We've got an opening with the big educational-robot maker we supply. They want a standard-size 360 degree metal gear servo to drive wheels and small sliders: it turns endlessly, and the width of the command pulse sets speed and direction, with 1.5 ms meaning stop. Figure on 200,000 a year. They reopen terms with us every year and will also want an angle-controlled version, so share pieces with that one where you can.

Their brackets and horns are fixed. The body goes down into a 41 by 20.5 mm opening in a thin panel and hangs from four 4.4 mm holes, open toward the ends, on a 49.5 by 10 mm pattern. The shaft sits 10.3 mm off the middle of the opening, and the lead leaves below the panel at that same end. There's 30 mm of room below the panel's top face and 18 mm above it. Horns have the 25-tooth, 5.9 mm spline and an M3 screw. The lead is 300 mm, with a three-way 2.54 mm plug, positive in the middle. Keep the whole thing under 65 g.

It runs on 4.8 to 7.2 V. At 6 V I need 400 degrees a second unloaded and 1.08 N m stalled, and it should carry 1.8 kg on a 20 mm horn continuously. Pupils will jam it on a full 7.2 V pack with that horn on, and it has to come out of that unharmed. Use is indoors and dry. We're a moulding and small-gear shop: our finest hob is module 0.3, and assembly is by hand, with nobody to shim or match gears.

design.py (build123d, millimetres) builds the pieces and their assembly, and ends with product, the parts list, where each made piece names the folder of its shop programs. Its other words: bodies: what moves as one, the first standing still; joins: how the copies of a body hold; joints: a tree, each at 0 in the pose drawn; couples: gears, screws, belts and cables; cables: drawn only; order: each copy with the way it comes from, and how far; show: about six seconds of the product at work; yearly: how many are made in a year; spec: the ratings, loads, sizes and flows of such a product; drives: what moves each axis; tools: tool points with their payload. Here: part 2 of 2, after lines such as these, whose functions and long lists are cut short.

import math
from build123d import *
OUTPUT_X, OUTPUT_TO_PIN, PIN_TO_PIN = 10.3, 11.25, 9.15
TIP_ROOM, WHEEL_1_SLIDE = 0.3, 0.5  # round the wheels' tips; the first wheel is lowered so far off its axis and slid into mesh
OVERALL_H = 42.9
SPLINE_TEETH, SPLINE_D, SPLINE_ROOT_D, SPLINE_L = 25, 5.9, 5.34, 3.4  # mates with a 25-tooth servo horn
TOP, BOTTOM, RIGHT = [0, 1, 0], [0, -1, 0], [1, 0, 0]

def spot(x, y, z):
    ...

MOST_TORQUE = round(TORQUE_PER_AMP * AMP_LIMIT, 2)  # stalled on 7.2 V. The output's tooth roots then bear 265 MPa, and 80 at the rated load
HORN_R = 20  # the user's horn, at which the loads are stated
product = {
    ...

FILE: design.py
    "order": [
        {"put": ["Middle case-1"]},
        {"group": "motor", "steps": [{"put": ["Motor-1", "Motor rotor-1"]}, {"put": ["Motor pinion-1"], "from": TOP, "travel": 5}]},
        {"put": ["@motor"], "from": BOTTOM, "travel": 25},
        {"put": ["Motor screw-1", "Motor screw-2"], "from": TOP, "travel": 10},
        {"group": "first gear", "steps": [{"put": ["First wheel-1"]}, {"put": ["First pinion-1"], "from": TOP, "travel": 5}]},
        {"put": ["@first gear"], "path": [[WHEEL_1_SLIDE, 0, 0], [0, 10, 0]]},
        {"put": ["Centre pin-1", "End pin-1"], "from": TOP, "travel": 12},
        {"group": "output", "steps": [{"put": ["Output gear-1"]}, {"put": ["Bearing inner ring-1", "Bearing outer ring-1"], "from": BOTTOM, "travel": 5}]},
        {"put": ["@output"], "from": TOP, "travel": 12},
        {"group": "second gear", "steps": [{"put": ["Second wheel-1"]}, {"put": ["Second pinion-1"], "from": TOP, "travel": 5}]},
        {"put": ["@second gear"], "from": TOP, "travel": 17},
        {"group": "third gear", "steps": [{"put": ["Third wheel-1"]}, {"put": ["Third pinion-1"], "from": BOTTOM, "travel": 5}]},
        {"put": ["@third gear"], "from": TOP, "travel": 16},
        {"group": "top", "steps": [{"put": ["Top case-1"]}, {"put": ["Output bush-1"], "from": BOTTOM, "travel": 12}]},
        {"put": ["@top"], "from": TOP, "travel": 20},
        # The lead comes with its plug crimped on, and is threaded through the grommet and soldered before the board goes in
        {"put": ["Control board-1"], "from": BOTTOM, "travel": 10},  # its trimmer faces out, and is set for standstill at 1.5 ms before the cover goes on
        {"group": "bottom", "steps": [{"put": ["Bottom cover-1"]}, {"put": ["Grommet-1"], "from": TOP, "travel": 8}]},
        {"put": ["@bottom"], "from": BOTTOM, "travel": 12},
        {"put": [f"Case screw-{k}" for k in (1, 2, 3, 4)], "from": BOTTOM, "travel": 34},
        {"put": ["Plug housing-1", "Plug contact-1", "Plug contact-2", "Plug contact-3"], "from": [0, 0, 1], "travel": 20},
    ],
    "show": [
        {"move": {"output": 90}, "seconds": 1.5, "steady": True},
        {"move": {"output": 810}, "seconds": 1.8, "steady": True},
        {"move": {"output": 0}, "seconds": 2.7},
    ],
    "spec": {"grams": 54, "volts": 6, "mates": [["Output gear-1", "M3"]],
             "loads": [{"joint": "output", "newton_metres": MOST_TORQUE},
                       {"on": "Output gear-1", "newtons": round(1000 * MOST_TORQUE / HORN_R), "way": RIGHT, "at": spot(OUTPUT_X, 0, OVERALL_H - SPLINE_L / 2)}]},  # stalled on the horn
}
